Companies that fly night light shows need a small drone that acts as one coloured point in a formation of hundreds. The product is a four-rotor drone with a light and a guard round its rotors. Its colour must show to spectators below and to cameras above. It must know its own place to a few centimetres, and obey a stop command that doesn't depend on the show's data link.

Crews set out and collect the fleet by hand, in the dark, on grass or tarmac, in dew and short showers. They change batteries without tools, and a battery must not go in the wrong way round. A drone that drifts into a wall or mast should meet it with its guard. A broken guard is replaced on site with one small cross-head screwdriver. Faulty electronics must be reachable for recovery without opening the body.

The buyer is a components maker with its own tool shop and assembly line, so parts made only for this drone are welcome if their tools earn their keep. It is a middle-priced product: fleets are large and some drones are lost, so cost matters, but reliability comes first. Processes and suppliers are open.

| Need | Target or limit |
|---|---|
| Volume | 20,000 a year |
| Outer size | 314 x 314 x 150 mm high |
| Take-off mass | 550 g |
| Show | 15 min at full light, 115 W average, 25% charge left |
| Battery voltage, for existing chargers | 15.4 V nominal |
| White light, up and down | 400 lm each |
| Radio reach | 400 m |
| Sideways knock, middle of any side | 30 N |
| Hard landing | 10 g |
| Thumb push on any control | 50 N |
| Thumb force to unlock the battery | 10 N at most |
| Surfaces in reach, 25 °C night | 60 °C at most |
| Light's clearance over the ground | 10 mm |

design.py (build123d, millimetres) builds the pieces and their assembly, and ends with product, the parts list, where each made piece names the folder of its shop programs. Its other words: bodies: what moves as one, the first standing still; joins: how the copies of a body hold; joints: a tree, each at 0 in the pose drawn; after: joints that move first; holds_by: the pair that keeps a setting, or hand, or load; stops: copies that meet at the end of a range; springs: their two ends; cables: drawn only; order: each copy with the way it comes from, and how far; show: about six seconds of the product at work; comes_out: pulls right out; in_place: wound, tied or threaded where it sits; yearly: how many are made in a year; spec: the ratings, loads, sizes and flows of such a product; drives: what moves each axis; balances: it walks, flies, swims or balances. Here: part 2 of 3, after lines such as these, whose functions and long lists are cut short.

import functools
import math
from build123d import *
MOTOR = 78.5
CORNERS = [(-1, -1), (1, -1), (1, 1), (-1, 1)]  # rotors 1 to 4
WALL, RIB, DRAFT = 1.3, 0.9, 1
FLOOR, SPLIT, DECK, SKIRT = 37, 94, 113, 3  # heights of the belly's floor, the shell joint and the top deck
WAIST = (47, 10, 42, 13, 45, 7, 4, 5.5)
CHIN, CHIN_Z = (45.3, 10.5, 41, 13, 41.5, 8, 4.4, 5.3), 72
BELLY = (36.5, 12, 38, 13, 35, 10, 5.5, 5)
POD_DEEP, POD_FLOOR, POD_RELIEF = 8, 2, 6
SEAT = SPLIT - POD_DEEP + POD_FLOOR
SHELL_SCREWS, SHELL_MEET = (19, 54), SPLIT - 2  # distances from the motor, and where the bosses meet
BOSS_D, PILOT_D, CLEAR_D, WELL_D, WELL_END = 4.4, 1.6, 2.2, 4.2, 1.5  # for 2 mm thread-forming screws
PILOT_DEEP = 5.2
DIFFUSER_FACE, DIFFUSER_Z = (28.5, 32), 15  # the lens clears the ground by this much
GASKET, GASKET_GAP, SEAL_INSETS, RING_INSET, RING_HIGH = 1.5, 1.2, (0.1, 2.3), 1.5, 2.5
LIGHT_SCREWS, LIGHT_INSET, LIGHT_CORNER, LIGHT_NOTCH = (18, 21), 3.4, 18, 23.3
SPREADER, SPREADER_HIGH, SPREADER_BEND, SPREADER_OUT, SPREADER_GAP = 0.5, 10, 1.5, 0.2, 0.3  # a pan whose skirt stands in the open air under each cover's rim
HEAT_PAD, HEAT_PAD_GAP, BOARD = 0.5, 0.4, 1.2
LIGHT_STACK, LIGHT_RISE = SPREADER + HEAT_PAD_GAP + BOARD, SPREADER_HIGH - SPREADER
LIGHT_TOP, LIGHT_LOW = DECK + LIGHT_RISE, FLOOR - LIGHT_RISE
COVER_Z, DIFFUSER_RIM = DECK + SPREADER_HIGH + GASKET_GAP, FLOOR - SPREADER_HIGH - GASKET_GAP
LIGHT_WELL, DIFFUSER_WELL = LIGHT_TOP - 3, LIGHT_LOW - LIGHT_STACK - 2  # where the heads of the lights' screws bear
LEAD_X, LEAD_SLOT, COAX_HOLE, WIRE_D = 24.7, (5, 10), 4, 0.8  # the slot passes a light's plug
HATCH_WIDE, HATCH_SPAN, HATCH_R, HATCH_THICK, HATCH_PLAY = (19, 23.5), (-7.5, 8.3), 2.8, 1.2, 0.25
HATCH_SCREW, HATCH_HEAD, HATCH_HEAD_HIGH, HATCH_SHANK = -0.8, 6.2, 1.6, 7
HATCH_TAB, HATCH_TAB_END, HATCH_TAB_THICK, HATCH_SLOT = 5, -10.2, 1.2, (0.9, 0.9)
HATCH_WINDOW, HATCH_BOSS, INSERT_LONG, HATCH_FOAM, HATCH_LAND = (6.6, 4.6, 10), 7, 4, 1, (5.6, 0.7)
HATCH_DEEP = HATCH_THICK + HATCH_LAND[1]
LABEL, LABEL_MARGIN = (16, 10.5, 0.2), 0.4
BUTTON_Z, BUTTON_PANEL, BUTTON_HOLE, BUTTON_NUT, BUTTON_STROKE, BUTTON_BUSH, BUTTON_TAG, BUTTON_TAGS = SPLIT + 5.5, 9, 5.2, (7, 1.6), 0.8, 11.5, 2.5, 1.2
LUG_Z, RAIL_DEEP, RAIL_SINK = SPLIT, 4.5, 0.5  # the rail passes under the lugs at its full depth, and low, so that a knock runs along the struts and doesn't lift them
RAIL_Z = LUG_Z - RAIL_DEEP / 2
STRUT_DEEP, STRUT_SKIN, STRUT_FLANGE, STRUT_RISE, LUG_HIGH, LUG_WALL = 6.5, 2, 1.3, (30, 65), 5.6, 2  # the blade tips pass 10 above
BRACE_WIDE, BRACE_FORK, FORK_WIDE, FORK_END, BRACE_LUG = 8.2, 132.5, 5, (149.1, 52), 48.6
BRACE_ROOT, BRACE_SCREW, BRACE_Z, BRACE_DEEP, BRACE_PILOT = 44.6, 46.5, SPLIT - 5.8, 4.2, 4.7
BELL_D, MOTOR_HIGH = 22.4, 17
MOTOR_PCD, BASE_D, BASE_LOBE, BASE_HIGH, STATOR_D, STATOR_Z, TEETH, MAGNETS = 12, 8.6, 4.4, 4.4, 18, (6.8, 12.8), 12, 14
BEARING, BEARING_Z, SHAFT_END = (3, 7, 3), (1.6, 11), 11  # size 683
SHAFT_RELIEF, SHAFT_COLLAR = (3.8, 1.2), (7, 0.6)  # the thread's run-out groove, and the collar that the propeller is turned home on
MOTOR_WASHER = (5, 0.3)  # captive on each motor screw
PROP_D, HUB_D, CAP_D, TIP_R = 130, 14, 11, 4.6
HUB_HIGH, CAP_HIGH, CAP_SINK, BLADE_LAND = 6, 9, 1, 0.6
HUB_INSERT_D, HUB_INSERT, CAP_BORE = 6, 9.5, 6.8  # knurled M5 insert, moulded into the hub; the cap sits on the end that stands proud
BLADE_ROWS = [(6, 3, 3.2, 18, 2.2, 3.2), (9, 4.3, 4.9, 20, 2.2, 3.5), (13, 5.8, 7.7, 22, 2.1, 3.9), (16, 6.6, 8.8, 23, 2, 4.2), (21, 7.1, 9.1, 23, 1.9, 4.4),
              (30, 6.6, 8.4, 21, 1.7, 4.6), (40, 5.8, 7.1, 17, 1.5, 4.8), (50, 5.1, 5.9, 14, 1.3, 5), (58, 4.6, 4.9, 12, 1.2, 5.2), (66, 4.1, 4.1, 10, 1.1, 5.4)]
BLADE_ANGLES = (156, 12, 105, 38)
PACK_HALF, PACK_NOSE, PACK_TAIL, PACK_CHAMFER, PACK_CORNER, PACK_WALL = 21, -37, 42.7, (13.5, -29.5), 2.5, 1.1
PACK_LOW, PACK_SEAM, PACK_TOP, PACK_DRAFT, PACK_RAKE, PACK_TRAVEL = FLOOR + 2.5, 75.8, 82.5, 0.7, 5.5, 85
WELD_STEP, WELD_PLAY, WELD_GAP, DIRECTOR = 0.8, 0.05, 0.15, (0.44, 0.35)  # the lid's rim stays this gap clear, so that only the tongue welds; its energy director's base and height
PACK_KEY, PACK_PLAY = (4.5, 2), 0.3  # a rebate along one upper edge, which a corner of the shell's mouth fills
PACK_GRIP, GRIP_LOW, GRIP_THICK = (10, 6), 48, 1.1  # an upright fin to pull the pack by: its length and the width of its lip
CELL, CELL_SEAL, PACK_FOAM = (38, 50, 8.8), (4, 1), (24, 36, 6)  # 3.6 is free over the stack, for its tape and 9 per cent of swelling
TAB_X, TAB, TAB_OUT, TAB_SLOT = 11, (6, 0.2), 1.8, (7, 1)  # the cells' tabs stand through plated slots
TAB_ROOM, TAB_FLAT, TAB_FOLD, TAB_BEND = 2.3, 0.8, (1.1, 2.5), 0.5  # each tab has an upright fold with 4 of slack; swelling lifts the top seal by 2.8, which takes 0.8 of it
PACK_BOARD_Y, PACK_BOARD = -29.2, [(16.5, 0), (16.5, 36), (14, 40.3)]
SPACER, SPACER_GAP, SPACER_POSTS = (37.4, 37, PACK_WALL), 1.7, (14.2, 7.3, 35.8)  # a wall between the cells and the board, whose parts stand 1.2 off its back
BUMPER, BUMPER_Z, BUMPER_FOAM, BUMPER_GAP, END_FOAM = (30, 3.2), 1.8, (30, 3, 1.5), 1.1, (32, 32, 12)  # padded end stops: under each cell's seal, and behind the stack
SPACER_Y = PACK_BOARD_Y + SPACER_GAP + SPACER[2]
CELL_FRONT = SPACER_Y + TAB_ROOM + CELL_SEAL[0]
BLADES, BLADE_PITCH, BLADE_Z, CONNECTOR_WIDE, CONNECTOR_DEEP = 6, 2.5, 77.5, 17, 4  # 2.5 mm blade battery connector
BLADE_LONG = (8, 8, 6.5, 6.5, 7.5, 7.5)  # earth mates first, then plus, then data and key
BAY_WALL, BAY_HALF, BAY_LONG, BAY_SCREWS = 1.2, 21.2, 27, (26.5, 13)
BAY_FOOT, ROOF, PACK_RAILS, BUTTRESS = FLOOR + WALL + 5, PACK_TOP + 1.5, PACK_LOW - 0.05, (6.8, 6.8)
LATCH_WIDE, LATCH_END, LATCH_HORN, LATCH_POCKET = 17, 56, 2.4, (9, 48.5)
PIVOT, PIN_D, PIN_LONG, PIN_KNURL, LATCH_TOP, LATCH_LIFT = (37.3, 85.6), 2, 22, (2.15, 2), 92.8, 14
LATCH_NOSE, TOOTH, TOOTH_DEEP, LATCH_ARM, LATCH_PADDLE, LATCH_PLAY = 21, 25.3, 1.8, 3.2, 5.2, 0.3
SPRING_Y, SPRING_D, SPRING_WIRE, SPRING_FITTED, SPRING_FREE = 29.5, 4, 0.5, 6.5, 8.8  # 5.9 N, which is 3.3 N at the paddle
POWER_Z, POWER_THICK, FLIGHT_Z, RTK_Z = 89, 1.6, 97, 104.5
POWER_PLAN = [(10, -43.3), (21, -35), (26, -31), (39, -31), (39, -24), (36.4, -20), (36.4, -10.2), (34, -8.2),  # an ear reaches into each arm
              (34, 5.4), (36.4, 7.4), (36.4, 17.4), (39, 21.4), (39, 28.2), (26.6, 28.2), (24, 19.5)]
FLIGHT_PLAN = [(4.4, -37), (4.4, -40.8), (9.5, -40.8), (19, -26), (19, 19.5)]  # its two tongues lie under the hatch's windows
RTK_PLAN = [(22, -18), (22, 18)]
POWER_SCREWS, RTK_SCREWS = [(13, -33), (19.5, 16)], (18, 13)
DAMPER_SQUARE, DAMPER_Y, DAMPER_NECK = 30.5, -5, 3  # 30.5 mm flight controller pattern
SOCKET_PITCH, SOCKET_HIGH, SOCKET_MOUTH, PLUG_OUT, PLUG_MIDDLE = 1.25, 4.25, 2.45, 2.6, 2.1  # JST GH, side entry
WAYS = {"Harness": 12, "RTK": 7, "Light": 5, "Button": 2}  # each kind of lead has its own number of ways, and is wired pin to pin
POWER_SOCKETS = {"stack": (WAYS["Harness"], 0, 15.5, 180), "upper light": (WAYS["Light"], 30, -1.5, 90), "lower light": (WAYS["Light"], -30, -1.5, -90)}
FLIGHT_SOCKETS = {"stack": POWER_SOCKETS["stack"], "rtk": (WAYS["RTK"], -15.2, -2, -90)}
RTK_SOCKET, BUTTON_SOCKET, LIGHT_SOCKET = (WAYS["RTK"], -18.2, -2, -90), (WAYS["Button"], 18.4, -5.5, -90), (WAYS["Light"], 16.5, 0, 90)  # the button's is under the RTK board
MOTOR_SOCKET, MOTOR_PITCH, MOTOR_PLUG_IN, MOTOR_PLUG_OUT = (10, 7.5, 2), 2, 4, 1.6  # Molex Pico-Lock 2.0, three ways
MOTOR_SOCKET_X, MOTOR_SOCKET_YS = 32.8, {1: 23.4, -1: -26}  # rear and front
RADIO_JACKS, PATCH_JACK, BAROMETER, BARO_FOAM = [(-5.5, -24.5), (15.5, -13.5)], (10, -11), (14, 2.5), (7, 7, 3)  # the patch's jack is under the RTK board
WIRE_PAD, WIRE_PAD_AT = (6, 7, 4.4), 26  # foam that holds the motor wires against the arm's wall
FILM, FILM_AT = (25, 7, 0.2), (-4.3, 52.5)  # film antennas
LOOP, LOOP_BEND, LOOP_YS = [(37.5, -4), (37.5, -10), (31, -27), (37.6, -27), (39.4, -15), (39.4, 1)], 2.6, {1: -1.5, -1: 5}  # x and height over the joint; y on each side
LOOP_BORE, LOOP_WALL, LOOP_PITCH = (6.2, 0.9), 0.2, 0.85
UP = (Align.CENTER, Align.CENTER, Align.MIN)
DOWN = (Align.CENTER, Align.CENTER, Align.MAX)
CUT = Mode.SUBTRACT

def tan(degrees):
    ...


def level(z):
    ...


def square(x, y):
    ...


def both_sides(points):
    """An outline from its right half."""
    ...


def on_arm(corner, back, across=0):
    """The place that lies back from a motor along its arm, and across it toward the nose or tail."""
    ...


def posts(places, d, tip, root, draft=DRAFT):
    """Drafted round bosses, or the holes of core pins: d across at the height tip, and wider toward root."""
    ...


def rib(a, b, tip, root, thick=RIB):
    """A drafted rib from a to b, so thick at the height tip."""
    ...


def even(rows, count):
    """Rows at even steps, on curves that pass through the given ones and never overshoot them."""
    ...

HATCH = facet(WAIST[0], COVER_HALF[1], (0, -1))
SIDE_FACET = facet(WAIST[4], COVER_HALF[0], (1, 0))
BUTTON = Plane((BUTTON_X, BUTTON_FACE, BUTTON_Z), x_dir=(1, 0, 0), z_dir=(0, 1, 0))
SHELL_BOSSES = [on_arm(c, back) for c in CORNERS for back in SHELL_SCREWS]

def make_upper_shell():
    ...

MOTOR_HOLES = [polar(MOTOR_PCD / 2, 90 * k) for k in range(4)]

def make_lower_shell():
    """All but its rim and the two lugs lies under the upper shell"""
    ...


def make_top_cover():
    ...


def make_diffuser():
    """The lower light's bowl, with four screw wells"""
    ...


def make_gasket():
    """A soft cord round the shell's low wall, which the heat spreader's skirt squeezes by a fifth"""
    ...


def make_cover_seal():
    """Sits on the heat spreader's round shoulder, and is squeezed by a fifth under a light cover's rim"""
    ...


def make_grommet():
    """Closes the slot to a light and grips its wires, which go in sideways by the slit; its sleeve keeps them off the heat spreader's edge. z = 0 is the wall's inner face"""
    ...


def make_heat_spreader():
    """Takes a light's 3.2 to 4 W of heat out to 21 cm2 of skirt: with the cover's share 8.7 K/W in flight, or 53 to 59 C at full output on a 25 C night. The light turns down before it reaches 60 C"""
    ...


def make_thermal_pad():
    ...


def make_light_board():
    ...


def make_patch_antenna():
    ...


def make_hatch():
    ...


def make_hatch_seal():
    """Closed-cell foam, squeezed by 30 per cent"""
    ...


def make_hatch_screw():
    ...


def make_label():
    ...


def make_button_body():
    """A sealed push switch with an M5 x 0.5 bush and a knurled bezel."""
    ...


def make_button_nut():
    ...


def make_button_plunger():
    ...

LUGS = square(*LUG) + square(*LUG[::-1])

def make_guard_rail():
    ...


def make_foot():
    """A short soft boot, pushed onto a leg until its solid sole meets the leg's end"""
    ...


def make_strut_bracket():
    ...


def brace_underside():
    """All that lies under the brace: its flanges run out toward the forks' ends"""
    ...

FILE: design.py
def brace_plan(root=BRACE_ROOT):
    fork = Vector(FORK_END[0] - BRACE_FORK, FORK_END[1])
    with BuildSketch() as plan:
        with Locations(Location(tuple(Vector(BRACE_FORK, 0) + fork / 2)[:2], math.degrees(math.atan2(fork.Y, fork.X)))):
            SlotCenterToCenter(fork.length, FORK_WIDE)
        with Locations((root, 0)):
            Rectangle(BRACE_FORK - root, BRACE_WIDE, align=(Align.MIN, Align.CENTER))
        split(bisect_by=Plane.XZ, keep=Keep.BOTTOM)
        mirror(about=Plane.XZ)
        fillet([v for v in plan.vertices() if abs(abs(v.Y) - BRACE_WIDE / 2) < 0.01 and v.X > 100], 10)
        fillet([v for v in plan.vertices() if abs(v.Y) < 1.5 and v.X > 100], 14)
    return plan.sketch


def brace_groove(flange, skin_left):
    """The channel under the stem and the forks"""
    with BuildPart() as groove:
        with BuildSketch(level(BRACE_Z - BRACE_DEEP - 1)):
            add(brace_plan(BRACE_ROOT - 3))
            offset(amount=-flange)
        extrude(amount=BRACE_DEEP + 1 - skin_left, taper=DRAFT)
    return groove.part


def make_y_brace():
    with BuildPart() as brace:
        with BuildSketch(level(BRACE_Z - BRACE_DEEP - 1)):
            add(brace_plan())
        extrude(amount=BRACE_DEEP + 1, taper=DRAFT)
        fillet([e for e in brace.faces().sort_by(Axis.Z)[-1].edges() if e.center().X > BRACE_ROOT + 1], 0.8)
        add([brace_underside(), brace_groove(STRUT_FLANGE, STRUT_SKIN)], mode=CUT)
        with Locations((BRACE_SCREW, 0, SPLIT), (*FORK_END, SPLIT), (FORK_END[0], -FORK_END[1], SPLIT)):
            Cylinder(CLEAR_D / 2, 20, mode=CUT)
    return brace.part


# Rotors


def blade_sections():
    """Radius, leading and trailing edge (y, z) and thickness of the blade that points along +x and turns anticlockwise."""
    return [(r, (lead, z + lead * tan(angle)), (-trail, z - trail * tan(angle)), thick) for r, lead, trail, angle, thick, z in even(BLADE_ROWS, 21)]


def blade():
    sections = []
    for r, lead, trail, thick in blade_sections():
        def at(share, up):
            return Vector(r, lead[0] + (trail[0] - lead[0]) * share, lead[1] + (trail[1] - lead[1]) * share + up - BLADE_LAND / 2)

        back = [at(share, BLADE_LAND + (thick - BLADE_LAND) * full) for share, full in ((0, 0), (0.1, 0.6), (0.35, 1), (0.7, 0.65), (1, 0))]
        face = [back[-1], at(1, 0), at(0, 0), back[0]]
        sections.append(Wire([Edge.make_spline(back, parameters=[0, 0.14, 0.38, 0.71, 1]), *(Edge.make_line(p, q) for p, q in zip(face, face[1:]))]))
    with BuildPart() as vane:
        add(Solid.make_loft(sections))
        with BuildSketch(level(-5)):  # round tip
            with Locations((PROP_D / 2 - TIP_R, 0)):
                Rectangle(20, 20, align=(Align.MIN, Align.CENTER))
                Circle(TIP_R, mode=CUT)
        extrude(amount=20, mode=CUT)
    return vane.part


@functools.cache
def make_propeller_ccw():
    """It screws onto the shaft by its own insert, against its sense of rotation, so that its drag tightens it. The insert's end bears on the shaft's collar, and no nylon is clamped."""
    with BuildPart() as prop:
        with BuildSketch(Plane.XZ):
            slim = HUB_D / 2 - HUB_HIGH / 2 * tan(DRAFT)
            Polygon((0, 0), (slim, 0), (HUB_D / 2, HUB_HIGH / 2), (slim, HUB_HIGH), (0, HUB_HIGH), align=None)
        revolve(axis=Axis.Z)
        with PolarLocations(0, 2):
            add(blade())
        with Locations((0, 0, HUB_HIGH)):
            Cylinder(CAP_D / 2 + 0.45, CAP_SINK, align=DOWN, mode=CUT)
        Cylinder(HUB_INSERT_D / 2, HUB_HIGH, align=UP, mode=CUT)
    return prop.part


def make_propeller_cw():
    with BuildPart() as prop:
        add(make_propeller_ccw())
        mirror(about=Plane.XZ, mode=Mode.REPLACE)
    return prop.part


def make_propeller_cap():
    """A dome over the shaft's end. It is part of the propeller and carries no load."""
    seat, bore = HUB_INSERT - HUB_HIGH + CAP_SINK, HUB_INSERT_D / 2
    with BuildPart() as cap:
        with BuildSketch(Plane.XZ):
            with BuildLine():
                side = Line((CAP_D / 2, 0), (CAP_D / 2 - 0.1, CAP_HIGH - 3.5))
                Spline(side @ 1, (0, CAP_HIGH), tangents=(side % 1, (-1, 0)), tangent_scalars=(1.1, 1.3))
                Polyline((0, CAP_HIGH), (0, CAP_BORE), (2.6, CAP_BORE), (2.65, seat), (bore, seat), (bore, 0.4), (bore + 0.4, 0), side @ 0)
            make_face()
        revolve(axis=Axis.Z)
    return cap.part


def tube(inner, outer, low, high):
    with BuildPart() as ring:
        with BuildSketch(level(low)):
            Circle(outer / 2)
            Circle(inner / 2, mode=CUT)
        extrude(amount=high - low)
    return ring.part


def make_motor_base():
    with BuildPart() as base:
        with BuildSketch():
            Circle(BASE_D / 2)
            with PolarLocations(MOTOR_PCD / 4, 4):
                SlotCenterToCenter(MOTOR_PCD / 2, BASE_LOBE)
        extrude(amount=BASE_HIGH)
        Cylinder(4.1, BEARING_Z[1] + BEARING[2], align=UP)
        Cylinder(3, MOTOR_HIGH, align=UP, mode=CUT)
        Cylinder(BEARING[1] / 2, BEARING_Z[0] + BEARING[2], align=UP, mode=CUT)
        with Locations((0, 0, BEARING_Z[1])):
            Cylinder(BEARING[1] / 2, BEARING[2], align=UP, mode=CUT)
        with Locations(*MOTOR_HOLES):
            Cylinder(1, BASE_HIGH, align=UP, mode=CUT)
    return base.part


def make_motor_stator():
    """Laminated core of twelve teeth"""
    with BuildPart() as core:
        with BuildSketch(level(STATOR_Z[0])):
            Circle(STATOR_D / 2)
            Circle(STATOR_D / 2 - 0.6, mode=CUT)
            with PolarLocations(STATOR_D / 2, TEETH, 180 / TEETH):
                Rectangle(2, 1, mode=CUT)
            with PolarLocations(6.6, TEETH):
                Rectangle(4, 1.3)
            Circle(5)
            Circle(4.1, mode=CUT)
        extrude(amount=STATOR_Z[1] - STATOR_Z[0])
    return core.part


def make_motor_winding():
    """A coil on each tooth, and the ring that connects them"""
    high, middle = STATOR_Z[1] - STATOR_Z[0], sum(STATOR_Z) / 2
    with BuildPart() as coil:
        with BuildSketch(Plane.YZ.offset(5.2)):
            with Locations((0, middle)):
                RectangleRounded(2.6, high + 2.2, 1)
                Rectangle(1.3, high, mode=CUT)
        extrude(amount=3)
    with BuildPart() as winding:
        with PolarLocations(0, TEETH):
            add(coil.part)
        add(tube(9.6, 12, STATOR_Z[0] - 1.4, STATOR_Z[0] - 0.6))
    return winding.part


BELL_RIM = MOTOR_HIGH - 2.6


def shaft_collar():
    return tube(BEARING[0], SHAFT_COLLAR[0], MOTOR_HIGH - SHAFT_COLLAR[1], MOTOR_HIGH)


def make_motor_bell():
    """The stepped aluminium top of the rotor, with its vents."""
    with BuildPart() as bell:
        with BuildSketch(Plane.XZ):
            r = BELL_D / 2
            Polygon((1.5, BEARING_Z[1] + BEARING[2]), (2.1, BEARING_Z[1] + BEARING[2]), (2.1, BELL_RIM + 0.4), (4, MOTOR_HIGH - 1.1), (r - 3, MOTOR_HIGH - 1.1), (r - 1.8, BELL_RIM), (r - 0.3, BELL_RIM),
                    (r - 0.3, BELL_RIM + 0.7), (r - 1.1, MOTOR_HIGH - 1.1), (r - 1.9, MOTOR_HIGH - 1.1), (r - 2.6, MOTOR_HIGH - 0.3), (5, MOTOR_HIGH - 0.3), (5, MOTOR_HIGH), (1.5, MOTOR_HIGH), align=None)
        revolve(axis=Axis.Z)
        with BuildSketch(level(MOTOR_HIGH)):
            for k in range(4):
                SlotArc(Edge.make_circle(6.7, start_angle=90 * k + 65, end_angle=90 * k + 115), 1.5)
        extrude(amount=-2, mode=CUT)
        add(shaft_collar(), mode=CUT)
    return bell.part


def make_motor_ring():
    """Steel flux ring."""
    return tube(BELL_D - 1.4, BELL_D, BASE_HIGH + 1, BELL_RIM)


def make_motor_magnets():
    """Fourteen magnets on their spacer"""
    with BuildPart() as magnets:
        add(tube(STATOR_D + 0.5, BELL_D - 1.4, STATOR_Z[0] - 0.3, STATOR_Z[1] + 1))
        with BuildSketch(level(STATOR_Z[0] - 0.3)):
            with PolarLocations(STATOR_D / 2 + 1, MAGNETS):
                Rectangle(3, 0.7)
        extrude(amount=STATOR_Z[1] - STATOR_Z[0] + 0.8, mode=CUT)
    return magnets.part


def make_motor_shaft():
    """With the clip that holds it in against the thrust"""
    with BuildPart() as shaft:
        with Locations((0, 0, 0.3)):
            Cylinder(BEARING[0] / 2, MOTOR_HIGH - 0.3, align=UP)
        add([tube(2, 4.4, BEARING_Z[0] - 0.6, BEARING_Z[0]), shaft_collar()])
        with Locations((0, 0, MOTOR_HIGH)):
            Cylinder(2.5, SHAFT_END, align=UP)
        chamfer(shaft.edges().sort_by(Axis.Z)[-1], 0.3)
        add(tube(SHAFT_RELIEF[0], 6, MOTOR_HIGH, MOTOR_HIGH + SHAFT_RELIEF[1]), mode=CUT)
    return shaft.part


def make_bearing_outer():
    return tube(4.4, BEARING[1], 0, BEARING[2])


def make_bearing_inner():
    return tube(BEARING[0], 4.3, 0, BEARING[2])


# Battery pack, bay and latch


def pack_plan(inset):
    with BuildSketch() as plan:
        Polygon(*both_sides([(PACK_CHAMFER[0], PACK_NOSE), (PACK_HALF, PACK_CHAMFER[1]), (PACK_HALF, PACK_TAIL)]), align=None)
        fillet(plan.vertices().group_by(Axis.Y)[-1], PACK_CORNER)
        fillet([v for v in plan.vertices() if v.Y < 0], 3)
        if inset:
            offset(amount=-inset)
    return plan.sketch


def pack_half(end, inset=0):
    """The tray or the lid as a solid from the seam to its end. With an inset: its room."""
    way = 1 if end > PACK_SEAM else -1
    past = 1.5 * bool(inset)
    with BuildPart() as half:
        with BuildSketch(level(PACK_SEAM - way * past)):
            add(pack_plan(inset))
        extrude(amount=way * (abs(end - PACK_SEAM) - inset + past), taper=PACK_DRAFT)
        if way < 0:  # the nose is raked like the belly's chin
            split(bisect_by=Plane((0, PACK_NOSE + inset, PACK_SEAM - 2), z_dir=(0, 1, tan(PACK_RAKE))))
        fillet(half.faces().sort_by(Axis.Z)[-1 if way > 0 else 0].edges(), 0.3 if inset else 1.2)
    return half.part


def socket_way():
    return Solid.make_box(CONNECTOR_WIDE + 0.3, 4, 6.4, Plane((-CONNECTOR_WIDE / 2 - 0.15, PACK_NOSE - 1, BLADE_Z - 3.2)))


def make_pack_tray(tongue=WELD_STEP):
    """As welded: the energy director has melted, and spread over the top of the tongue."""
    with BuildPart() as tray:
        add(pack_half(PACK_LOW))
        with BuildSketch(level(PACK_SEAM)):  # the weld's tongue
            add(pack_plan(PACK_WALL / 2 + WELD_PLAY))
        extrude(amount=tongue)
        end, lip = PACK_TAIL + PACK_GRIP[0], PACK_GRIP[1] / 2
        add([rib((0, PACK_TAIL - 0.8), (0, end), GRIP_LOW, PACK_SEAM, GRIP_THICK), rib((-lip, end), (lip, end), GRIP_LOW, PACK_SEAM, GRIP_THICK)])  # grip fin and its lip
        add([pack_half(PACK_LOW, PACK_WALL), socket_way()], mode=CUT)
        for side in (-1, 1):  # guides between the protection board and the spacer, which take the cells' push into the side walls
            y = PACK_BOARD_Y + SPACER_GAP / 2
            add(rib((side * 15.6, y), (side * (PACK_HALF - 1), y), PACK_SEAM - 4, PACK_LOW + 0.6, 1))
        add(rib((-10, PACK_BOARD_Y - BOARD - 0.6), (10, PACK_BOARD_Y - BOARD - 0.6), PACK_LOW + PACK_WALL + 1.5, PACK_LOW + 0.6))
    return tray.part


def pack_tray_moulding():
    """The tray before it is welded: a 60 degree energy director runs round the top of its tongue."""
    (base, high), wide = DIRECTOR, PACK_WALL / 2 - WELD_PLAY
    middle, tongue = PACK_WALL - wide / 2, WELD_STEP - base * high / 2 / wide
    with BuildPart() as director:
        for way, mode in ((1, Mode.ADD), (-1, CUT)):
            with BuildSketch(level(PACK_SEAM + tongue)):
                add(pack_plan(middle - way * base / 2))
            extrude(amount=high, taper=way * 30, mode=mode)
        add(socket_way(), mode=CUT)
    with BuildPart() as tray:
        add([make_pack_tray(tongue), director.part])
    return tray.part


def latch_notch(grow=0):
    """The hollow in the lid that the latch's tooth drops into."""
    with BuildPart() as notch:
        with BuildSketch(level(PACK_TOP + 0.5)):
            with Locations((0, TOOTH + 2.8)):
                Rectangle(LATCH_WIDE + 2 + 2 * grow, 6.4 + 2 * grow)
        extrude(amount=-TOOTH_DEEP - 0.7 - grow, taper=15)
    return notch.part


def pack_rebate(grow=0):
    """The keyway along the lid's left edge."""
    x, z = PACK_HALF - PACK_KEY[0] - grow, PACK_TOP - PACK_KEY[1] - grow
    with BuildPart() as rebate:
        with BuildSketch(Plane.XZ) as section:
            Polygon((x, z), (2 * x, z), (2 * x, z + 5), (x - 5 * tan(2 * DRAFT), z + 5), align=None)
            fillet([v for v in section.vertices() if abs(v.X - x) < 0.01], 0.2 + grow)
        extrude(amount=PACK_TAIL + 1, both=True)
    return rebate.part


def make_pack_lid():
    with BuildPart() as lid:
        add(pack_half(PACK_TOP))
        add(pack_half(PACK_TOP, PACK_WALL).cut(latch_notch(PACK_WALL), pack_rebate(PACK_WALL)), mode=CUT)
        with BuildSketch(level(PACK_SEAM)):
            add(pack_plan(PACK_WALL / 2))
        extrude(amount=WELD_STEP, mode=CUT)
        split(bisect_by=level(PACK_SEAM + WELD_GAP))
        add([latch_notch(), pack_rebate(), socket_way()], mode=CUT)
        for side in (-1, 1):  # forks over the protection board's edge, which take the connector's push and pull
            add([rib((side * 10, y), (side * 14, y), PACK_TOP - 4.2, PACK_TOP - 0.6, 1) for y in (PACK_BOARD_Y + 0.65, PACK_BOARD_Y - BOARD - 0.65)])
    return lid.part


def ribbon(corners, bend, thick):
    """The side view of a strip that runs through the corners, which are rounded."""
    with BuildSketch() as side:
        with BuildLine():
            FilletPolyline(*corners, radius=bend)
        trace(line_width=thick)
    return side.sketch


def make_cell():
    """A pouch cell with its sealed terrace and two tabs toward -y. The tabs are folded upward in a jig, whichever way up the cell will lie."""
    seal, middle, (wide, high) = CELL_FRONT - CELL_SEAL[0], CELL[2] / 2, TAB_FOLD
    near, far, end = seal - TAB_FLAT, seal - TAB_FLAT - wide, PACK_BOARD_Y - BOARD - TAB_OUT
    with BuildPart() as cell:
        with Locations((0, CELL_FRONT + CELL[1] / 2, 0)):
            Box(*CELL, align=UP)
        fillet(cell.edges().filter_by(Axis.Y), 1.5)
        with Locations((0, CELL_FRONT, middle)):
            Box(CELL[0] - 2, *CELL_SEAL, align=(Align.CENTER, Align.MAX, Align.CENTER))
        with BuildSketch(Plane.YZ.offset(-TAB_X), Plane.YZ.offset(TAB_X)):
            add(ribbon([(CELL_FRONT, middle), (near, middle), (near, middle + high), (far, middle + high), (far, middle), (end, middle)], TAB_BEND, TAB[1]))
        extrude(amount=TAB[0] / 2, both=True)
    return cell.part


BUMPER_YS = [CELL[2] * k + BUMPER_Z for k in range(4)]
BUMPER_LONG = CELL_FRONT - BUMPER_GAP - SPACER_Y


def spacer_hollows(grow=0):
    """The rooms inside the spacer's bumpers, open toward the board."""
    half, wall = BUMPER[0] / 2 - SPACER[2] + grow, SPACER[2]
    return [rib((-half, y), (half, y), wall - grow - BUMPER_LONG, wall + 0.5, BUMPER[1] - 2 * (wall - grow)) for y in BUMPER_YS]


def make_cell_spacer():
    """Covers the board's back but for the tabs' slots. Its hollow bumpers reach under the seals to the cells' shoulders, and keep the tabs' folds apart. z = 0 is the face toward the cells."""
    (wide, high, thick), (post_x, *post_ys) = SPACER, SPACER_POSTS
    with BuildPart() as spacer:
        with BuildSketch():
            RectangleRounded(wide, high, 1, align=(Align.CENTER, Align.MIN))
            with Locations(*((side * TAB_X, CELL[2] * (k + 0.5) + 0.1) for side in (-1, 1) for k in range(4))):
                RectangleRounded(TAB_SLOT[0], TAB_SLOT[1] + 0.2, 0.3, mode=CUT)
        extrude(amount=thick)
        add([rib((-BUMPER[0] / 2, y), (BUMPER[0] / 2, y), -BUMPER_LONG, thick / 2, BUMPER[1]) for y in BUMPER_YS])
        fillet([e for f in spacer.faces().group_by(Axis.Z)[0] for e in f.edges()], 0.4)
        add(spacer_hollows(), mode=CUT)
        add(posts([(side * post_x, y) for side in (-1, 1) for y in post_ys], 1.4, thick + SPACER_GAP, thick / 2))
    return spacer.part


def cut_block(sizes):
    with BuildPart() as block:
        with BuildSketch():
            RectangleRounded(*sizes[:2], 1)
        extrude(amount=sizes[2])
    return block.part


def make_cell_pad():
    return cut_block(PACK_FOAM)


def make_bumper_pad():
    return cut_block(BUMPER_FOAM)


def make_end_pad():
    return cut_block(END_FOAM)


def make_wire_pad():
    return cut_block(WIRE_PAD)


def make_barometer_foam():
    return cut_block(BARO_FOAM)


BLADE_XS = [BLADE_PITCH * (k - (BLADES - 1) / 2) for k in range(BLADES)]
PLUG_Y = PACK_NOSE - 1.45 - CONNECTOR_DEEP / 2


def make_battery_socket():
    with BuildPart() as socket:
        with Locations((0, PACK_NOSE + 0.2, BLADE_Z)):
            Box(CONNECTOR_WIDE, PACK_BOARD_Y - BOARD - PACK_NOSE - 0.2, 6, align=(Align.CENTER, Align.MIN, Align.CENTER))
        with Locations(*((x, PACK_NOSE, BLADE_Z) for x in BLADE_XS)):
            Box(0.6, 12.2, 4.4, mode=CUT)
    return socket.part


def make_battery_plug():
    with BuildPart() as plug:
        with Locations((0, PLUG_Y, POWER_Z)):
            Box(CONNECTOR_WIDE, CONNECTOR_DEEP, POWER_Z - BLADE_Z + 3, align=DOWN)
        for x, long in zip(BLADE_XS, BLADE_LONG):
            with Locations((x, PACK_NOSE - 2 + long / 2, BLADE_Z)):
                Box(0.6, long, 3.5)
    return plug.part


POWER_POSTS = [(side * x, y) for x, y in POWER_SCREWS for side in (-1, 1)]
HOOD = ROOF + LATCH_ARM + SPRING_FITTED

def bay_tunnel(grow, past=0):
    """The bay's hat section, grown out from its inside."""
    lean = (ROOF - BAY_FOOT) * tan(DRAFT)
    with BuildPart() as tunnel:
        with BuildSketch(Plane.XZ):
            Polygon(*both_sides([(BAY_HALF + grow + lean, BAY_FOOT - past), (BAY_HALF + grow, ROOF - BAY_WALL + grow)]), align=None)
        extrude(amount=60, both=True)
    return tunnel.part


def plug_pocket():
    """The guide that takes the battery plug from above, and the slot for its blades."""
    return rib((-CONNECTOR_WIDE / 2 - 0.1, PLUG_Y), (CONNECTOR_WIDE / 2 + 0.1, PLUG_Y), BLADE_Z - 3.2, ROOF + 1, CONNECTOR_DEEP + 0.2).fuse(
        rib((-7, PACK_NOSE + 2.2), (7, PACK_NOSE + 2.2), BLADE_Z - 3.2, ROOF + 1, 7.4))


def latch_gap():
    return rib((0, TOOTH - 1), (0, WAIST[2]), HOOD, ROOF - 2, LATCH_WIDE + 2 * LATCH_PLAY)


def buttresses(inset=0):
    """Hollow boxes that lead the latch's load from its cheeks into the side walls. With an inset: their rooms, open below."""
    long, high = BUTTRESS
    near, far, y = LATCH_WIDE / 2 + 2 * LATCH_PLAY + 2 * inset, BAY_HALF + BAY_WALL - 0.15 - 1.1 * inset, BAY_LONG - long / 2 - 0.2
    return [rib((side * near, y), (side * far, y), ROOF + high - inset, ROOF - 0.3 - 2 * inset, long - 2 * inset) for side in (-1, 1)]


def latch_stops():
    """Two lugs under the hood that the latch's arm meets when it is open; the spring goes in between them."""
    def lifted(y):
        return y, PIVOT[1] + (ROOF + LATCH_ARM - PIVOT[1]) / math.cos(math.radians(LATCH_LIFT)) + (PIVOT[0] - y) * tan(LATCH_LIFT)

    with BuildPart() as lugs:
        with BuildSketch(Plane.YZ.offset(SPRING_D / 2 + 1)):
            Polygon(lifted(TOOTH + 0.4), lifted(TOOTH + 1.9), (TOOTH + 2, HOOD + 0.3), (TOOTH + 0.3, HOOD + 0.3), align=None)
        extrude(amount=LATCH_WIDE / 2 - SPRING_D / 2)
        mirror(about=Plane.YZ)
    return lugs.part


@functools.cache
def battery_bay_moulding():
    with BuildPart() as bay:
        with BuildSketch(level(BAY_FOOT)):
            Rectangle(60, 2 * BAY_LONG + 1.2)
        extrude(amount=ROOF - BAY_FOOT, taper=DRAFT)
        add(bay_tunnel(BAY_WALL), mode=Mode.INTERSECT)
        with BuildSketch(level(ROOF)):
            Polygon(*both_sides([(9.9, PLUG_Y - 3.4), (BAY_HALF, -BAY_LONG - 3), (BAY_HALF, BAY_LONG + 3), (PIN_LONG / 2 + 0.1, PIVOT[0] + 2.4)]), align=None)
        extrude(amount=-BAY_WALL)
        with BuildSketch(level(BAY_FOOT)):  # feet
            with Locations(*square(BAY_SCREWS[0] - 2, BAY_SCREWS[1])):
                RectangleRounded(10, 7, 2.5)
        extrude(amount=WELL_END)
        add(bay_tunnel(0, 1), mode=CUT)
        with Locations(*((x, y, BAY_FOOT) for x, y in square(*BAY_SCREWS))):
            Cylinder(CLEAR_D / 2, 5, mode=CUT)
        add(rib((-9.75, PLUG_Y), (9.75, PLUG_Y), BLADE_Z - 4.4, ROOF - 0.6, CONNECTOR_DEEP + 2.5))
        add(plug_pocket(), mode=CUT)
        add(posts(POWER_POSTS, BOSS_D, POWER_Z, ROOF - 0.3))
        add(posts(POWER_POSTS, PILOT_D, POWER_Z - PILOT_DEEP, POWER_Z, 0.5), mode=CUT)
        # Cheeks and hood of the latch
        with BuildSketch(level(ROOF)):
            with Locations((0, (TOOTH + PIVOT[0] + 2.4) / 2)):
                Rectangle(PIN_LONG + 0.2, PIVOT[0] + 2.4 - TOOTH)
        extrude(amount=HOOD + BAY_WALL - ROOF, taper=DRAFT)
        add(buttresses())
        add([latch_gap(), *buttresses(BAY_WALL)], mode=CUT)
        with BuildSketch(Plane.YZ):
            Polygon((SPRING_Y + 3, HOOD + 2), (SPRING_Y + 3.2, HOOD - 0.1), (WAIST[2], PIVOT[1] + 1.5), (WAIST[2], HOOD + 2), align=None)
        extrude(amount=PIN_LONG, both=True, mode=CUT)
        add(posts([(0, SPRING_Y)], SPRING_D - 1.3, HOOD - 1, HOOD + 0.3))
        add(latch_stops())
    return bay.part


def make_battery_bay():
    with BuildPart() as bay:
        add(battery_bay_moulding())
        with Locations((0, *PIVOT)):
            Cylinder(PIN_D / 2, PIN_LONG + 2, rotation=(0, 90, 0), mode=CUT)
    return bay.part


def latch_rake():
    """The room under the paddle, which is pressed down"""
    with BuildPart() as room:
        with BuildSketch(Plane.YZ):
            Polygon((PIVOT[0] + 3, ROOF), (PIVOT[0] + 3, ROOF - 1), (2 * LATCH_END, ROOF - 1), (2 * LATCH_END, LATCH_TOP - LATCH_PADDLE), (LATCH_POCKET[1], LATCH_TOP - LATCH_PADDLE), align=None)
        extrude(amount=2 * LATCH_WIDE, both=True)
    return room.part


def latch_core():
    """The hollow under the latch's paddle"""
    with BuildPart() as hollow:
        with BuildSketch(level(ROOF - 1)):
            with Locations((0, (PIVOT[0] + 2.2 + LATCH_POCKET[1] - 1.4) / 2)):
                Rectangle(LATCH_WIDE - 3, LATCH_POCKET[1] - 1.4 - PIVOT[0] - 2.2)
        extrude(amount=LATCH_TOP - 1.6 - ROOF + 1, taper=DRAFT)
    return hollow.part


def make_latch():
    y = PIVOT[0]
    tip = PACK_TOP - TOOTH_DEEP
    with BuildPart() as latch:
        with BuildSketch(level(ROOF)):
            with BuildLine():
                side = Line((LATCH_WIDE / 2, LATCH_NOSE), (LATCH_WIDE / 2, LATCH_END - LATCH_HORN))
                horn = JernArc(side @ 1, side % 1, LATCH_HORN, 130)
                TangentArc(horn @ 1, (-(horn @ 1).X, (horn @ 1).Y), tangent=horn % 1)
                mirror([side, horn], about=Plane.YZ)
                Line(side @ 0, (-LATCH_WIDE / 2, LATCH_NOSE))
            make_face()
        extrude(amount=LATCH_TOP - ROOF, taper=DRAFT)
        fillet(latch.faces().sort_by(Axis.Z)[-1].edges().filter_by(lambda e: e.center().Y > LATCH_NOSE + 1), 0.8)
        with BuildSketch(Plane.YZ):  # the arm is lower than the paddle
            Polygon((LATCH_NOSE - 2, ROOF + LATCH_ARM), (y - 3, ROOF + LATCH_ARM), (y - 1.5, PIVOT[1] + 2.8), (y + 1, PIVOT[1] + 3.2), (y + 1.4, LATCH_TOP + 1), (LATCH_NOSE - 2, LATCH_TOP + 1), align=None)
        extrude(amount=LATCH_WIDE, both=True, mode=CUT)
        with BuildSketch(Plane.YZ):  # tooth with its lead-in, and the pin's hub
            Polygon((TOOTH - 0.5, ROOF), (TOOTH + 0.5, tip), (TOOTH + 1.2, tip), (TOOTH + 7, ROOF), align=None)
            Polygon((y - 2.4, ROOF), (y - 1.4, ROOF - 0.8), (y + 1.2, ROOF - 0.8), (y + 2.1, ROOF), align=None)
        extrude(amount=LATCH_WIDE / 2, both=True)
        add([latch_rake(), latch_core()], mode=CUT)
        add([rib((x, TOOTH - 2), (x, TOOTH + 8), ROOF, tip - 1, 4.4) for x in (-3.6, 3.6)], mode=CUT)  # the tooth is cored to three ribs
        with BuildSketch(level(LATCH_TOP + 0.1)):  # thumb pocket
            with Locations((0, LATCH_POCKET[1] + 5)):
                Rectangle(LATCH_POCKET[0], 10)
        extrude(amount=-2.9, taper=DRAFT, mode=CUT)
        with Locations((0, LATCH_POCKET[1] + 2.4, LATCH_TOP - 3.2)):  # grip bar across it
            Cylinder(2, LATCH_POCKET[0] + 0.4, 180, rotation=(90, 90, 0), align=(Align.CENTER, Align.MIN, Align.CENTER))
        add(posts([(0, SPRING_Y)], SPRING_D - 1.3, ROOF + LATCH_ARM + 1, ROOF + 1))
        with Locations((0, *PIVOT)):
            Cylinder(PIN_D / 2 + 0.1, PIN_LONG, rotation=(0, 90, 0), mode=CUT)
    return latch.part


def make_latch_spring():
    return tube(SPRING_D - 2 * SPRING_WIRE, SPRING_D, 0, SPRING_FITTED)


def make_latch_pin():
    with BuildPart() as pin:
        Cylinder(PIN_D / 2, PIN_LONG, align=UP)
        chamfer(pin.edges().filter_by(GeomType.CIRCLE), 0.2)
        with BuildSketch(level(PIN_LONG - 0.2)):  # straight knurl at the end that goes in last
            with PolarLocations(PIN_KNURL[0] / 2 - 0.2, 12):
                RegularPolygon(0.2, 4)
        extrude(amount=-PIN_KNURL[1])
    return pin.part


# Boards and what stands on them

DAMPERS = [(x, y + DAMPER_Y) for x, y in square(DAMPER_SQUARE / 2, DAMPER_SQUARE / 2)]


def bare_board(half_plan, thick, screws=(), dampers=()):
    with BuildPart() as board:
        with BuildSketch() as plan:
            Polygon(*both_sides(half_plan), align=None)
            fillet(plan.vertices(), 1.2)
            for places, d in ((screws, CLEAR_D), (dampers, DAMPER_NECK)):
                for place in places:
                    with Locations(place):
                        Circle(d / 2, mode=CUT)
        extrude(amount=thick)
    return board.part


def make_power_board():
    return bare_board(POWER_PLAN, POWER_THICK, POWER_POSTS, DAMPERS)


def make_flight_board():
    return bare_board(FLIGHT_PLAN, BOARD, (), DAMPERS)


def make_rtk_board():
    return bare_board(RTK_PLAN, BOARD, square(*RTK_SCREWS))


TAB_YS = [CELL[2] * (k + 0.5) + (TAB_SLOT[1] - TAB[1]) / 2 for k in range(4)]  # each tab lies on the lower wall of its slot


def make_pack_board():
    with BuildPart() as board:
        add(bare_board(PACK_BOARD, BOARD))
        with BuildSketch():
            with Locations(*((side * TAB_X, y) for side in (-1, 1) for y in TAB_YS)):
                SlotOverall(*TAB_SLOT)
        extrude(amount=BOARD, mode=CUT)
    return board.part


def make_damper():
    """A hollow silicone barrel with a neck for each board; z = 0 is the power board's underside."""
    neck, top = DAMPER_NECK / 2, FLIGHT_Z - POWER_Z
    with BuildPart() as damper:
        with BuildSketch(Plane.XZ):
            with BuildLine():
                Polyline((neck + 0.6, POWER_THICK), (neck, POWER_THICK), (neck, 0), (neck + 0.5, 0), (neck - 0.3, -1.4), (0.7, -1.4), (0.7, top + BOARD + 1.4),
                         (neck - 0.3, top + BOARD + 1.4), (neck + 0.5, top + BOARD), (neck, top + BOARD), (neck, top), (neck + 0.6, top))
                ThreePointArc((neck + 0.6, top), (neck + 1.2, (top + POWER_THICK) / 2), (neck + 0.6, POWER_THICK))
            make_face()
        revolve(axis=Axis.Z)
    return damper.part


def make_socket(ways):
    with BuildPart() as socket:
        with Locations((0, 2 - SOCKET_MOUTH, 0)):
            Box(SOCKET_PITCH * (ways - 1) + 4.5, 4, SOCKET_HIGH, align=UP)
        with Locations((0, -SOCKET_MOUTH, 0.6)):
            Box(SOCKET_PITCH * (ways - 1) + 2.5, 6.2, 3, align=UP, mode=CUT)
        with Locations((0, 1.6 - SOCKET_MOUTH, SOCKET_HIGH)):  # window for the plug's barb
            Box(SOCKET_PITCH * ways / 2 + 0.2, 1.4, 1, align=DOWN, mode=CUT)
    return socket.part


def make_plug(ways):
    """Lies where it does in its socket."""
    with BuildPart() as plug:
        with Locations((0, 1.55 - SOCKET_MOUTH - PLUG_OUT / 2, 0.6)):
            Box(SOCKET_PITCH * (ways - 1) + 2.5, 3.1 + PLUG_OUT, 3, align=UP)
        with Locations((0, -SOCKET_MOUTH - PLUG_OUT / 2, 3.6)):  # locking tab
            Box(SOCKET_PITCH * ways / 2, PLUG_OUT, 0.6, align=UP)
        with BuildSketch(Plane.YZ):  # its barb
            Polygon((0.95 - SOCKET_MOUTH, 3.6), (2.15 - SOCKET_MOUTH, 3.6), (0.95 - SOCKET_MOUTH, 4), align=None)
        extrude(amount=SOCKET_PITCH * ways / 4, both=True)
    return plug.part


def make_motor_socket():
    """Low and side entry, with its mouth toward -y; the rib on one side keys it."""
    wide, long, high = MOTOR_SOCKET
    with BuildPart() as socket:
        Box(wide, long, high, align=UP)
        with Locations((0, (MOTOR_PLUG_IN - long) / 2, 0.3)):
            Box(wide - 2, MOTOR_PLUG_IN, high - 0.6, align=UP, mode=CUT)
        with Locations((0, 1.5 - long / 2, high)):  # window for the plug's barb
            Box(3.2, 1.4, 1, align=DOWN, mode=CUT)
        with Locations((MOTOR_PITCH / 2, 0, 0.3)):
            Box(0.4, long, 0.4, align=UP)
    return socket.part


def make_motor_plug():
    """Lies where it does in its socket."""
    wide, long, high = MOTOR_SOCKET
    with BuildPart() as plug:
        with Locations((0, (MOTOR_PLUG_IN - long - MOTOR_PLUG_OUT) / 2, 0.3)):
            Box(wide - 2, MOTOR_PLUG_IN + MOTOR_PLUG_OUT, high - 0.6, align=UP)
        with Locations((MOTOR_PITCH / 2, 0, 0.3)):
            Box(0.5, 2 * long, 0.45, align=UP, mode=CUT)
        with BuildSketch(Plane.YZ):  # its barb
            Polygon((0.85 - long / 2, high - 0.3), (2.05 - long / 2, high - 0.3), (0.85 - long / 2, high), align=None)
        extrude(amount=1.5, both=True)
    return plug.part


def make_harness_sleeve():
    """Keeps a loop's wires side by side, so that it rolls in one plane; z = 0 is the shell joint."""
    with BuildPart() as sleeve:
        for wall, mode in ((LOOP_WALL, Mode.ADD), (0, CUT)):
            with BuildSketch(Plane.XZ):
                add(ribbon(LOOP, LOOP_BEND, LOOP_BORE[1] + 2 * wall))
            extrude(amount=LOOP_BORE[0] / 2 + wall, both=True, mode=mode)
    return sleeve.part


def make_film_antenna():
    with BuildPart() as film:
        Box(*FILM, align=UP)
    return film.part


# Standard parts


def make_tapping_screw(length):
    """Pan head, 2 mm, thread-forming."""
    with BuildPart() as screw:
        with BuildSketch(Plane.XZ):
            Polygon((0, -length), (0.2, -length), (1, 1.6 - length), (1, 0), (1.9, 0), (1.9, 1), (1.3, 1.65), (0, 1.65), align=None)
        revolve(axis=Axis.Z)
        with BuildSketch(level(1.65)):
            Rectangle(2, 0.45)
            Rectangle(0.45, 2)
        extrude(amount=-1, mode=CUT)
    return screw.part


def make_motor_screw():
    """M2 x 8 pan head with a cross recess, ISO 7045; z = 0 is the face of its captive washer."""
    d, thick = MOTOR_WASHER
    with BuildPart() as screw:
        Cylinder(d / 2, thick, align=UP)
        Cylinder(2, thick + 1.6, align=UP)
        chamfer(screw.edges().sort_by(Axis.Z)[-1], 0.8)
        Cylinder(1, 8 - thick, align=DOWN)
        with BuildSketch(level(thick + 1.6)):
            Rectangle(2, 0.45)
            Rectangle(0.45, 2)
        extrude(amount=-1, mode=CUT)
    return screw.part


def make_insert(d, length):
    """Knurled brass insert."""
    return tube(d, d + 1, -length, 0)


# Where the copies stand

OVER, UPRIGHT = Rot(0, 180, 0), Rot(90, 0, 0)
MOTORS = [Pos(x * MOTOR, y * MOTOR, SEAT) for x, y in CORNERS]
ROTORS = [place * Rot(0, 0, angle) for place, angle in zip(MOTORS, BLADE_ANGLES)]
ON_SHAFT, ON_HUB = Pos(0, 0, MOTOR_HIGH), Pos(0, 0, MOTOR_HIGH + HUB_HIGH - CAP_SINK)
LIGHTS = [Pos(0, 0, LIGHT_TOP), Pos(0, 0, LIGHT_LOW) * OVER]
LIGHT_FACES = [place * Pos(0, 0, LIGHT_STACK) for place in LIGHTS]
CELL_ZS = [PACK_LOW + PACK_WALL + k * CELL[2] for k in range(5)]
POWER_TOP, FLIGHT_TOP, RTK_TOP = POWER_Z + POWER_THICK, FLIGHT_Z + BOARD, RTK_Z + BOARD


def socket_place(socket, board):
    return board * Pos(socket[1], socket[2]) * Rot(0, 0, socket[3])


POWER_FACE, FLIGHT_FACE = Pos(0, 0, POWER_TOP), Pos(0, 0, FLIGHT_TOP)
# Each socket's kind, board and place
SOCKETS = {
    "power stack": ("Harness", "Power board-1", socket_place(POWER_SOCKETS["stack"], POWER_FACE)),
    "flight stack": ("Harness", "Flight board-1", socket_place(FLIGHT_SOCKETS["stack"], FLIGHT_FACE)),
    "flight rtk": ("RTK", "Flight board-1", socket_place(FLIGHT_SOCKETS["rtk"], FLIGHT_FACE)),
    "rtk": ("RTK", "RTK board-1", socket_place(RTK_SOCKET, Pos(0, 0, RTK_TOP))),
    **{f"power {name}": ("Light", "Power board-1", socket_place(POWER_SOCKETS[name], POWER_FACE)) for name in ("upper light", "lower light")},
    "upper light": ("Light", "Light board-1", socket_place(LIGHT_SOCKET, LIGHT_FACES[0])),
    "lower light": ("Light", "Light board-2", socket_place(LIGHT_SOCKET, LIGHT_FACES[1])),
    "button": ("Button", "RTK board-1", socket_place(BUTTON_SOCKET, Pos(0, 0, RTK_Z)) * Rot(180, 0, 0)),
    **{f"motor {n}": ("Motor", "Power board-1", socket_place((3, x * MOTOR_SOCKET_X, MOTOR_SOCKET_YS[y], 90 + 90 * y), POWER_FACE)) for n, (x, y) in enumerate(CORNERS, 1)},
}


def sockets(kind):
    return [place for its_kind, _, place in SOCKETS.values() if its_kind == kind]


def film_place(side):
    """Upright on the inside of the belly's side."""
    low, high = Vector(side * (BELLY[4] - WALL * 0.8), FILM_AT[0], FLOOR + WALL), Vector(side * (CHIN[4] - WALL), FILM_AT[0], CHIN_Z)
    up = (high - low).normalized()
    return Plane(low + up * (FILM_AT[1] - low.Z) / up.Z, x_dir=up, z_dir=(-side * up.Z, 0, abs(up.X))).location


def wire_pad_place(corner):
    """On the open side of a lower arm's spine."""
    at, along, out = (Vector(*on_arm(corner, WIRE_PAD_AT + a, RIB / 2 + b), SPLIT - 0.6) for a, b in ((0, 0), (1, 0), (0, 1)))
    return Plane(at, x_dir=along - at, z_dir=out - at).location


def from_below(places, z):
    return [Pos(x, y, z) * OVER for x, y in places]


def from_above(places, z):
    return [Pos(x, y, z) for x, y in places]


SCREWS = {
    "Shell screw": from_below(SHELL_BOSSES, SHELL_MEET - WELL_END),
    "Rail screw": from_below(LUGS, RAIL_Z - RAIL_DEEP / 2 + RAIL_SINK),
    "Brace screw": from_below([(-BRACE_SCREW, 0), (BRACE_SCREW, 0), *square(*FORK_END)], BRACE_Z - STRUT_SKIN),
    "Bay screw": from_above(square(*BAY_SCREWS), BAY_FOOT + WELL_END),
    "Board screw": from_above(POWER_POSTS, POWER_TOP) + from_below(square(*RTK_SCREWS), RTK_Z),
    "Light screw": from_below(square(*LIGHT_SCREWS), LIGHT_WELL) + from_below(square(*LIGHT_SCREWS), DIFFUSER_WELL),
}
SCREW_LONG = dict.fromkeys(SCREWS, 6) | {"Rail screw": 8, "Light screw": 10}

if __name__ == "__main__":
    bracket, brace, gasket, foot, damper = make_strut_bracket(), make_y_brace(), make_gasket(), make_foot(), make_damper()
    spreader, cover_seal, heat_pad, light_board = make_heat_spreader(), make_cover_seal(), make_thermal_pad(), make_light_board()
    base, stator, winding, outer_ring, inner_ring = make_motor_base(), make_motor_stator(), make_motor_winding(), make_bearing_outer(), make_bearing_inner()
    bell, flux_ring, magnets, shaft = make_motor_bell(), make_motor_ring(), make_motor_magnets(), make_motor_shaft()
    ccw, cw, cap, hub_insert = make_propeller_ccw(), make_propeller_cw(), make_propeller_cap(), make_insert(5, HUB_INSERT)
    cell, bumper_pad, film, grommet, wire_pad, sleeve = make_cell(), make_bumper_pad(), make_film_antenna(), make_grommet(), make_wire_pad(), make_harness_sleeve()
    socket = {kind: make_socket(ways) for kind, ways in WAYS.items()} | {"Motor": make_motor_socket()}
    plug = {kind: make_plug(ways) for kind, ways in WAYS.items()} | {"Motor": make_motor_plug()}
    screw, motor_screw = {name: make_tapping_screw(length) for name, length in SCREW_LONG.items()}, make_motor_screw()
    assembly = Compound(children=[
        Location() * make_lower_shell(),  # Lower shell-1
        Location() * make_upper_shell(),  # Upper shell-1
        Pos(0, 0, COVER_Z) * make_top_cover(),  # Top cover-1
        Pos(0, 0, DIFFUSER_Z) * make_diffuser(),  # Diffuser-1
        *[Pos(0, 0, z) * gasket for z in (DECK, FLOOR - GASKET)],  # Gasket
        *[place * grommet for place in (Pos(LEAD_X, 0, DECK - WALL), Pos(-LEAD_X, 0, FLOOR + WALL) * OVER)],  # Grommet
        *[Pos(x, y) * foot for x, y in square(MOTOR, MOTOR)],  # Foot
        *[place * spreader for place in LIGHTS],  # Heat spreader
        *[place * cover_seal for place in LIGHTS],  # Cover seal
        *[place * Pos(0, 0, SPREADER) * heat_pad for place in LIGHTS],  # Thermal pad
        *[place * Pos(0, 0, -BOARD) * light_board for place in LIGHT_FACES],  # Light board
        LIGHT_FACES[0] * make_patch_antenna(),  # Patch antenna-1
        HATCH.location * make_hatch(),  # Hatch-1
        HATCH.location * Pos(0, 0, -HATCH_THICK - HATCH_FOAM) * make_hatch_seal(),  # Hatch seal-1
        HATCH.location * Pos(0, HATCH_SCREW, HATCH_TAB_THICK) * Rot(0, 0, -35) * make_hatch_screw(),  # Hatch screw-1
        HATCH.location * Pos(0, HATCH_SCREW, -HATCH_DEEP) * make_insert(3, INSERT_LONG),  # Hatch insert-1
        SIDE_FACET.location * Pos(0, 0, -LABEL[2]) * make_label(),  # Label-1
        BUTTON.location * make_button_body(),  # Button body-1
        BUTTON.location * make_button_plunger(),  # Button plunger-1
        BUTTON.location * Pos(0, 0, -BUTTON_PANEL) * make_button_nut(),  # Button nut-1
        Location() * make_guard_rail(),  # Guard rail-1
        *[Pos(x * MOTOR, y * MOTOR) * Rot(0, 0, 180 + 90 * k) * bracket for k, (x, y) in enumerate(CORNERS)],  # Strut bracket
        *[Rot(0, 0, turn) * brace for turn in (180, 0)],  # Y brace
        *[place * base for place in MOTORS],  # Motor base
        *[place * stator for place in MOTORS],  # Motor stator
        *[place * winding for place in MOTORS],  # Motor winding
        *[place * Pos(0, 0, z) * outer_ring for place in MOTORS for z in BEARING_Z],  # Motor bearing outer ring
        *[place * Pos(0, 0, z) * inner_ring for place in ROTORS for z in BEARING_Z],  # Motor bearing inner ring
        *[place * shaft for place in ROTORS[::2]],  # Motor shaft
        *[place * shaft for place in ROTORS[1::2]],  # Motor shaft left-hand
        *[place * bell for place in ROTORS],  # Motor bell
        *[place * flux_ring for place in ROTORS],  # Motor flux ring
        *[place * magnets for place in ROTORS],  # Motor magnets
        *[place * ON_SHAFT * ccw for place in ROTORS[::2]],  # Propeller CCW
        *[place * ON_SHAFT * cw for place in ROTORS[1::2]],  # Propeller CW
        *[place * ON_HUB * cap for place in ROTORS],  # Propeller cap
        *[place * ON_SHAFT * OVER * hub_insert for place in ROTORS[::2]],  # Hub insert
        *[place * ON_SHAFT * OVER * hub_insert for place in ROTORS[1::2]],  # Hub insert left-hand
        Location() * make_battery_bay(),  # Battery bay-1
        Location() * make_latch(),  # Latch-1
        Pos(-PIN_LONG / 2, *PIVOT) * Rot(0, 90, 0) * make_latch_pin(),  # Latch pin-1
        Pos(0, SPRING_Y, ROOF + LATCH_ARM) * make_latch_spring(),  # Latch spring-1
        Location() * make_pack_tray(),  # Pack tray-1
        Location() * make_pack_lid(),  # Pack lid-1
        *[Pos(0, 0, z) * cell for z in CELL_ZS[:4]],  # Cell
        Pos(0, SPACER_Y, CELL_ZS[0]) * UPRIGHT * make_cell_spacer(),  # Cell spacer-1
        *[Pos(0, SPACER_Y + BUMPER_LONG + BUMPER_FOAM[2], CELL_ZS[0] + y) * UPRIGHT * bumper_pad for y in BUMPER_YS],  # Bumper pad
        Pos(0, CELL_FRONT + CELL[1] + END_FOAM[2], CELL_ZS[2]) * UPRIGHT * make_end_pad(),  # End pad-1
        Pos(0, 0, CELL_ZS[4]) * make_cell_pad(),  # Cell pad-1
        Pos(0, PACK_BOARD_Y, CELL_ZS[0]) * UPRIGHT * make_pack_board(),  # Pack board-1
        Location() * make_battery_socket(),  # Battery socket-1
        Location() * make_battery_plug(),  # Battery plug-1
        Pos(0, 0, POWER_Z) * make_power_board(),  # Power board-1
        Pos(0, 0, FLIGHT_Z) * make_flight_board(),  # Flight board-1
        Pos(0, 0, RTK_Z) * make_rtk_board(),  # RTK board-1
        *[Pos(x, y, POWER_Z) * damper for x, y in DAMPERS],  # Damper
        Pos(*BAROMETER, FLIGHT_TOP) * make_barometer_foam(),  # Barometer foam-1
        *[place * socket["Harness"] for place in sockets("Harness")],  # Harness socket
        *[place * plug["Harness"] for place in sockets("Harness")],  # Harness plug
        *[place * socket["RTK"] for place in sockets("RTK")],  # RTK socket
        *[place * plug["RTK"] for place in sockets("RTK")],  # RTK plug
        *[place * socket["Light"] for place in sockets("Light")],  # Light socket
        *[place * plug["Light"] for place in sockets("Light")],  # Light plug
        *[place * socket["Button"] for place in sockets("Button")],  # Button socket
        *[place * plug["Button"] for place in sockets("Button")],  # Button plug
        *[place * socket["Motor"] for place in sockets("Motor")],  # Motor socket
        *[place * plug["Motor"] for place in sockets("Motor")],  # Motor plug
        *[Pos(0, y, SPLIT) * Rot(0, 0, 90 - 90 * side) * sleeve for side, y in LOOP_YS.items()],  # Harness sleeve
        film_place(-1) * film,  # Data antenna-1
        film_place(1) * film,  # Stop antenna-1
        *[wire_pad_place(corner) * wire_pad for corner in CORNERS],  # Wire pad
        *[place * Pos(x, y, -POD_FLOOR - STRUT_SKIN) * OVER * motor_screw for place in MOTORS for x, y in MOTOR_HOLES],  # Motor screw
        *[place * screw["Shell screw"] for place in SCREWS["Shell screw"]],  # Shell screw
        *[place * screw["Rail screw"] for place in SCREWS["Rail screw"]],  # Rail screw
        *[place * screw["Brace screw"] for place in SCREWS["Brace screw"]],  # Brace screw
        *[place * screw["Bay screw"] for place in SCREWS["Bay screw"]],  # Bay screw
        *[place * screw["Board screw"] for place in SCREWS["Board screw"]],  # Board screw
        *[place * screw["Light screw"] for place in SCREWS["Light screw"]],  # Light screw
    ])


def copies(name, *numbers):
    return [f"{name}-{n}" for n in numbers]


def made(folder, material, finish, **more):
    return {"folder": folder, "material": material, "finish": finish, **more}


def bought(name, material, finish, grams, **more):
    return {"bought": name, "material": material, "finish": finish, "grams": grams, **more}


def put(names, way=None, travel=30):
    names = [names] if isinstance(names, str) else names
    return {"put": names, "from": list(way), "travel": travel} if way else {"put": names}


def thread(male, d, pitch, start, end, x=0, y=0):
    return {"male": male, "d": d, "pitch": pitch, "from": [x, y, start], "to": [x, y, end]}


def stationary(n):
    return [f"Motor base-{n}", f"Motor stator-{n}", f"Motor winding-{n}", *copies("Motor bearing outer ring", 2 * n - 1, 2 * n)]


def handed(name, n):
    """Rotors 2 and 4 turn clockwise and have left-hand threads."""
    return f"{name}{'' if n % 2 else ' left-hand'}-{(n + 1) // 2}"


def turning(n):
    return [handed("Motor shaft", n), f"Motor bell-{n}", f"Motor flux ring-{n}", f"Motor magnets-{n}", *copies("Motor bearing inner ring", 2 * n - 1, 2 * n)]


def socket_of(name, half="socket"):
    kind = SOCKETS[name][0]
    return f"{kind} {half}-{[key for key, row in SOCKETS.items() if row[0] == kind].index(name) + 1}"


def sockets_on(board):
    return [socket_of(name) for name, row in SOCKETS.items() if row[1] == board]


def plug_in(*names):
    return [put(socket_of(name, "plug"), SOCKETS[name][2].y_axis.direction * -1, MOTOR_PLUG_IN + 0.5 if SOCKETS[name][0] == "Motor" else 3.5) for name in names]


def lead(d, finish, *points):
    """A cable on the airframe through (place, direction) pairs."""
    return {"d": d, "finish": finish, "through": [["airframe", [round(v, 2) for v in place], [round(v, 3) for v in Vector(*way).normalized()]] for place, way in points]}


def plug_end(place, way, across=0):
    """Where the wires leave (-1) or enter (1) a plug."""
    return tuple((place * Pos(across, -SOCKET_MOUTH - PLUG_OUT, PLUG_MIDDLE)).position), tuple(place.y_axis.direction * way)

def harness(start, end, *between):
    """28 AWG wires side by side, from each pin to the same pin. between: places and directions of the band's middle, how far it has twisted there, and its pitch."""
    (kind, _, first), last = SOCKETS[start], SOCKETS[end][2]
    ways = WAYS[kind]

    def beside(k, place, way, twist=0, pitch=SOCKET_PITCH):
        return tuple(Vector(place) + first.x_axis.direction.rotate(Axis.Z, twist) * pitch * (k - (ways - 1) / 2)), way

    return [lead(WIRE_D, "red rubber" if k == 0 else "black rubber", plug_end(first, -1, v), *(beside(k, *point) for point in between), plug_end(last, 1, v))
            for k, v in enumerate(SOCKET_PITCH * (n - (ways - 1) / 2) for n in range(ways))]


def service_loop(side, pitch):
    """Through a sleeve: down past the power board's edge, round the bight, and up the upper shell's tongue."""
    path = FilletPolyline(*LOOP, radius=LOOP_BEND).wire()
    marks = [(path @ (k / 24), path % (k / 24)) for k in range(25)]
    return [((side * at.X, LOOP_YS[side], SPLIT + at.Y), (side * way.X, 0, way.Y), 0, pitch) for at, way in marks]


def inward(corner, rise=0, across=0):
    return (*(b - a for a, b in zip(on_arm(corner, 0), on_arm(corner, 1, across))), rise)
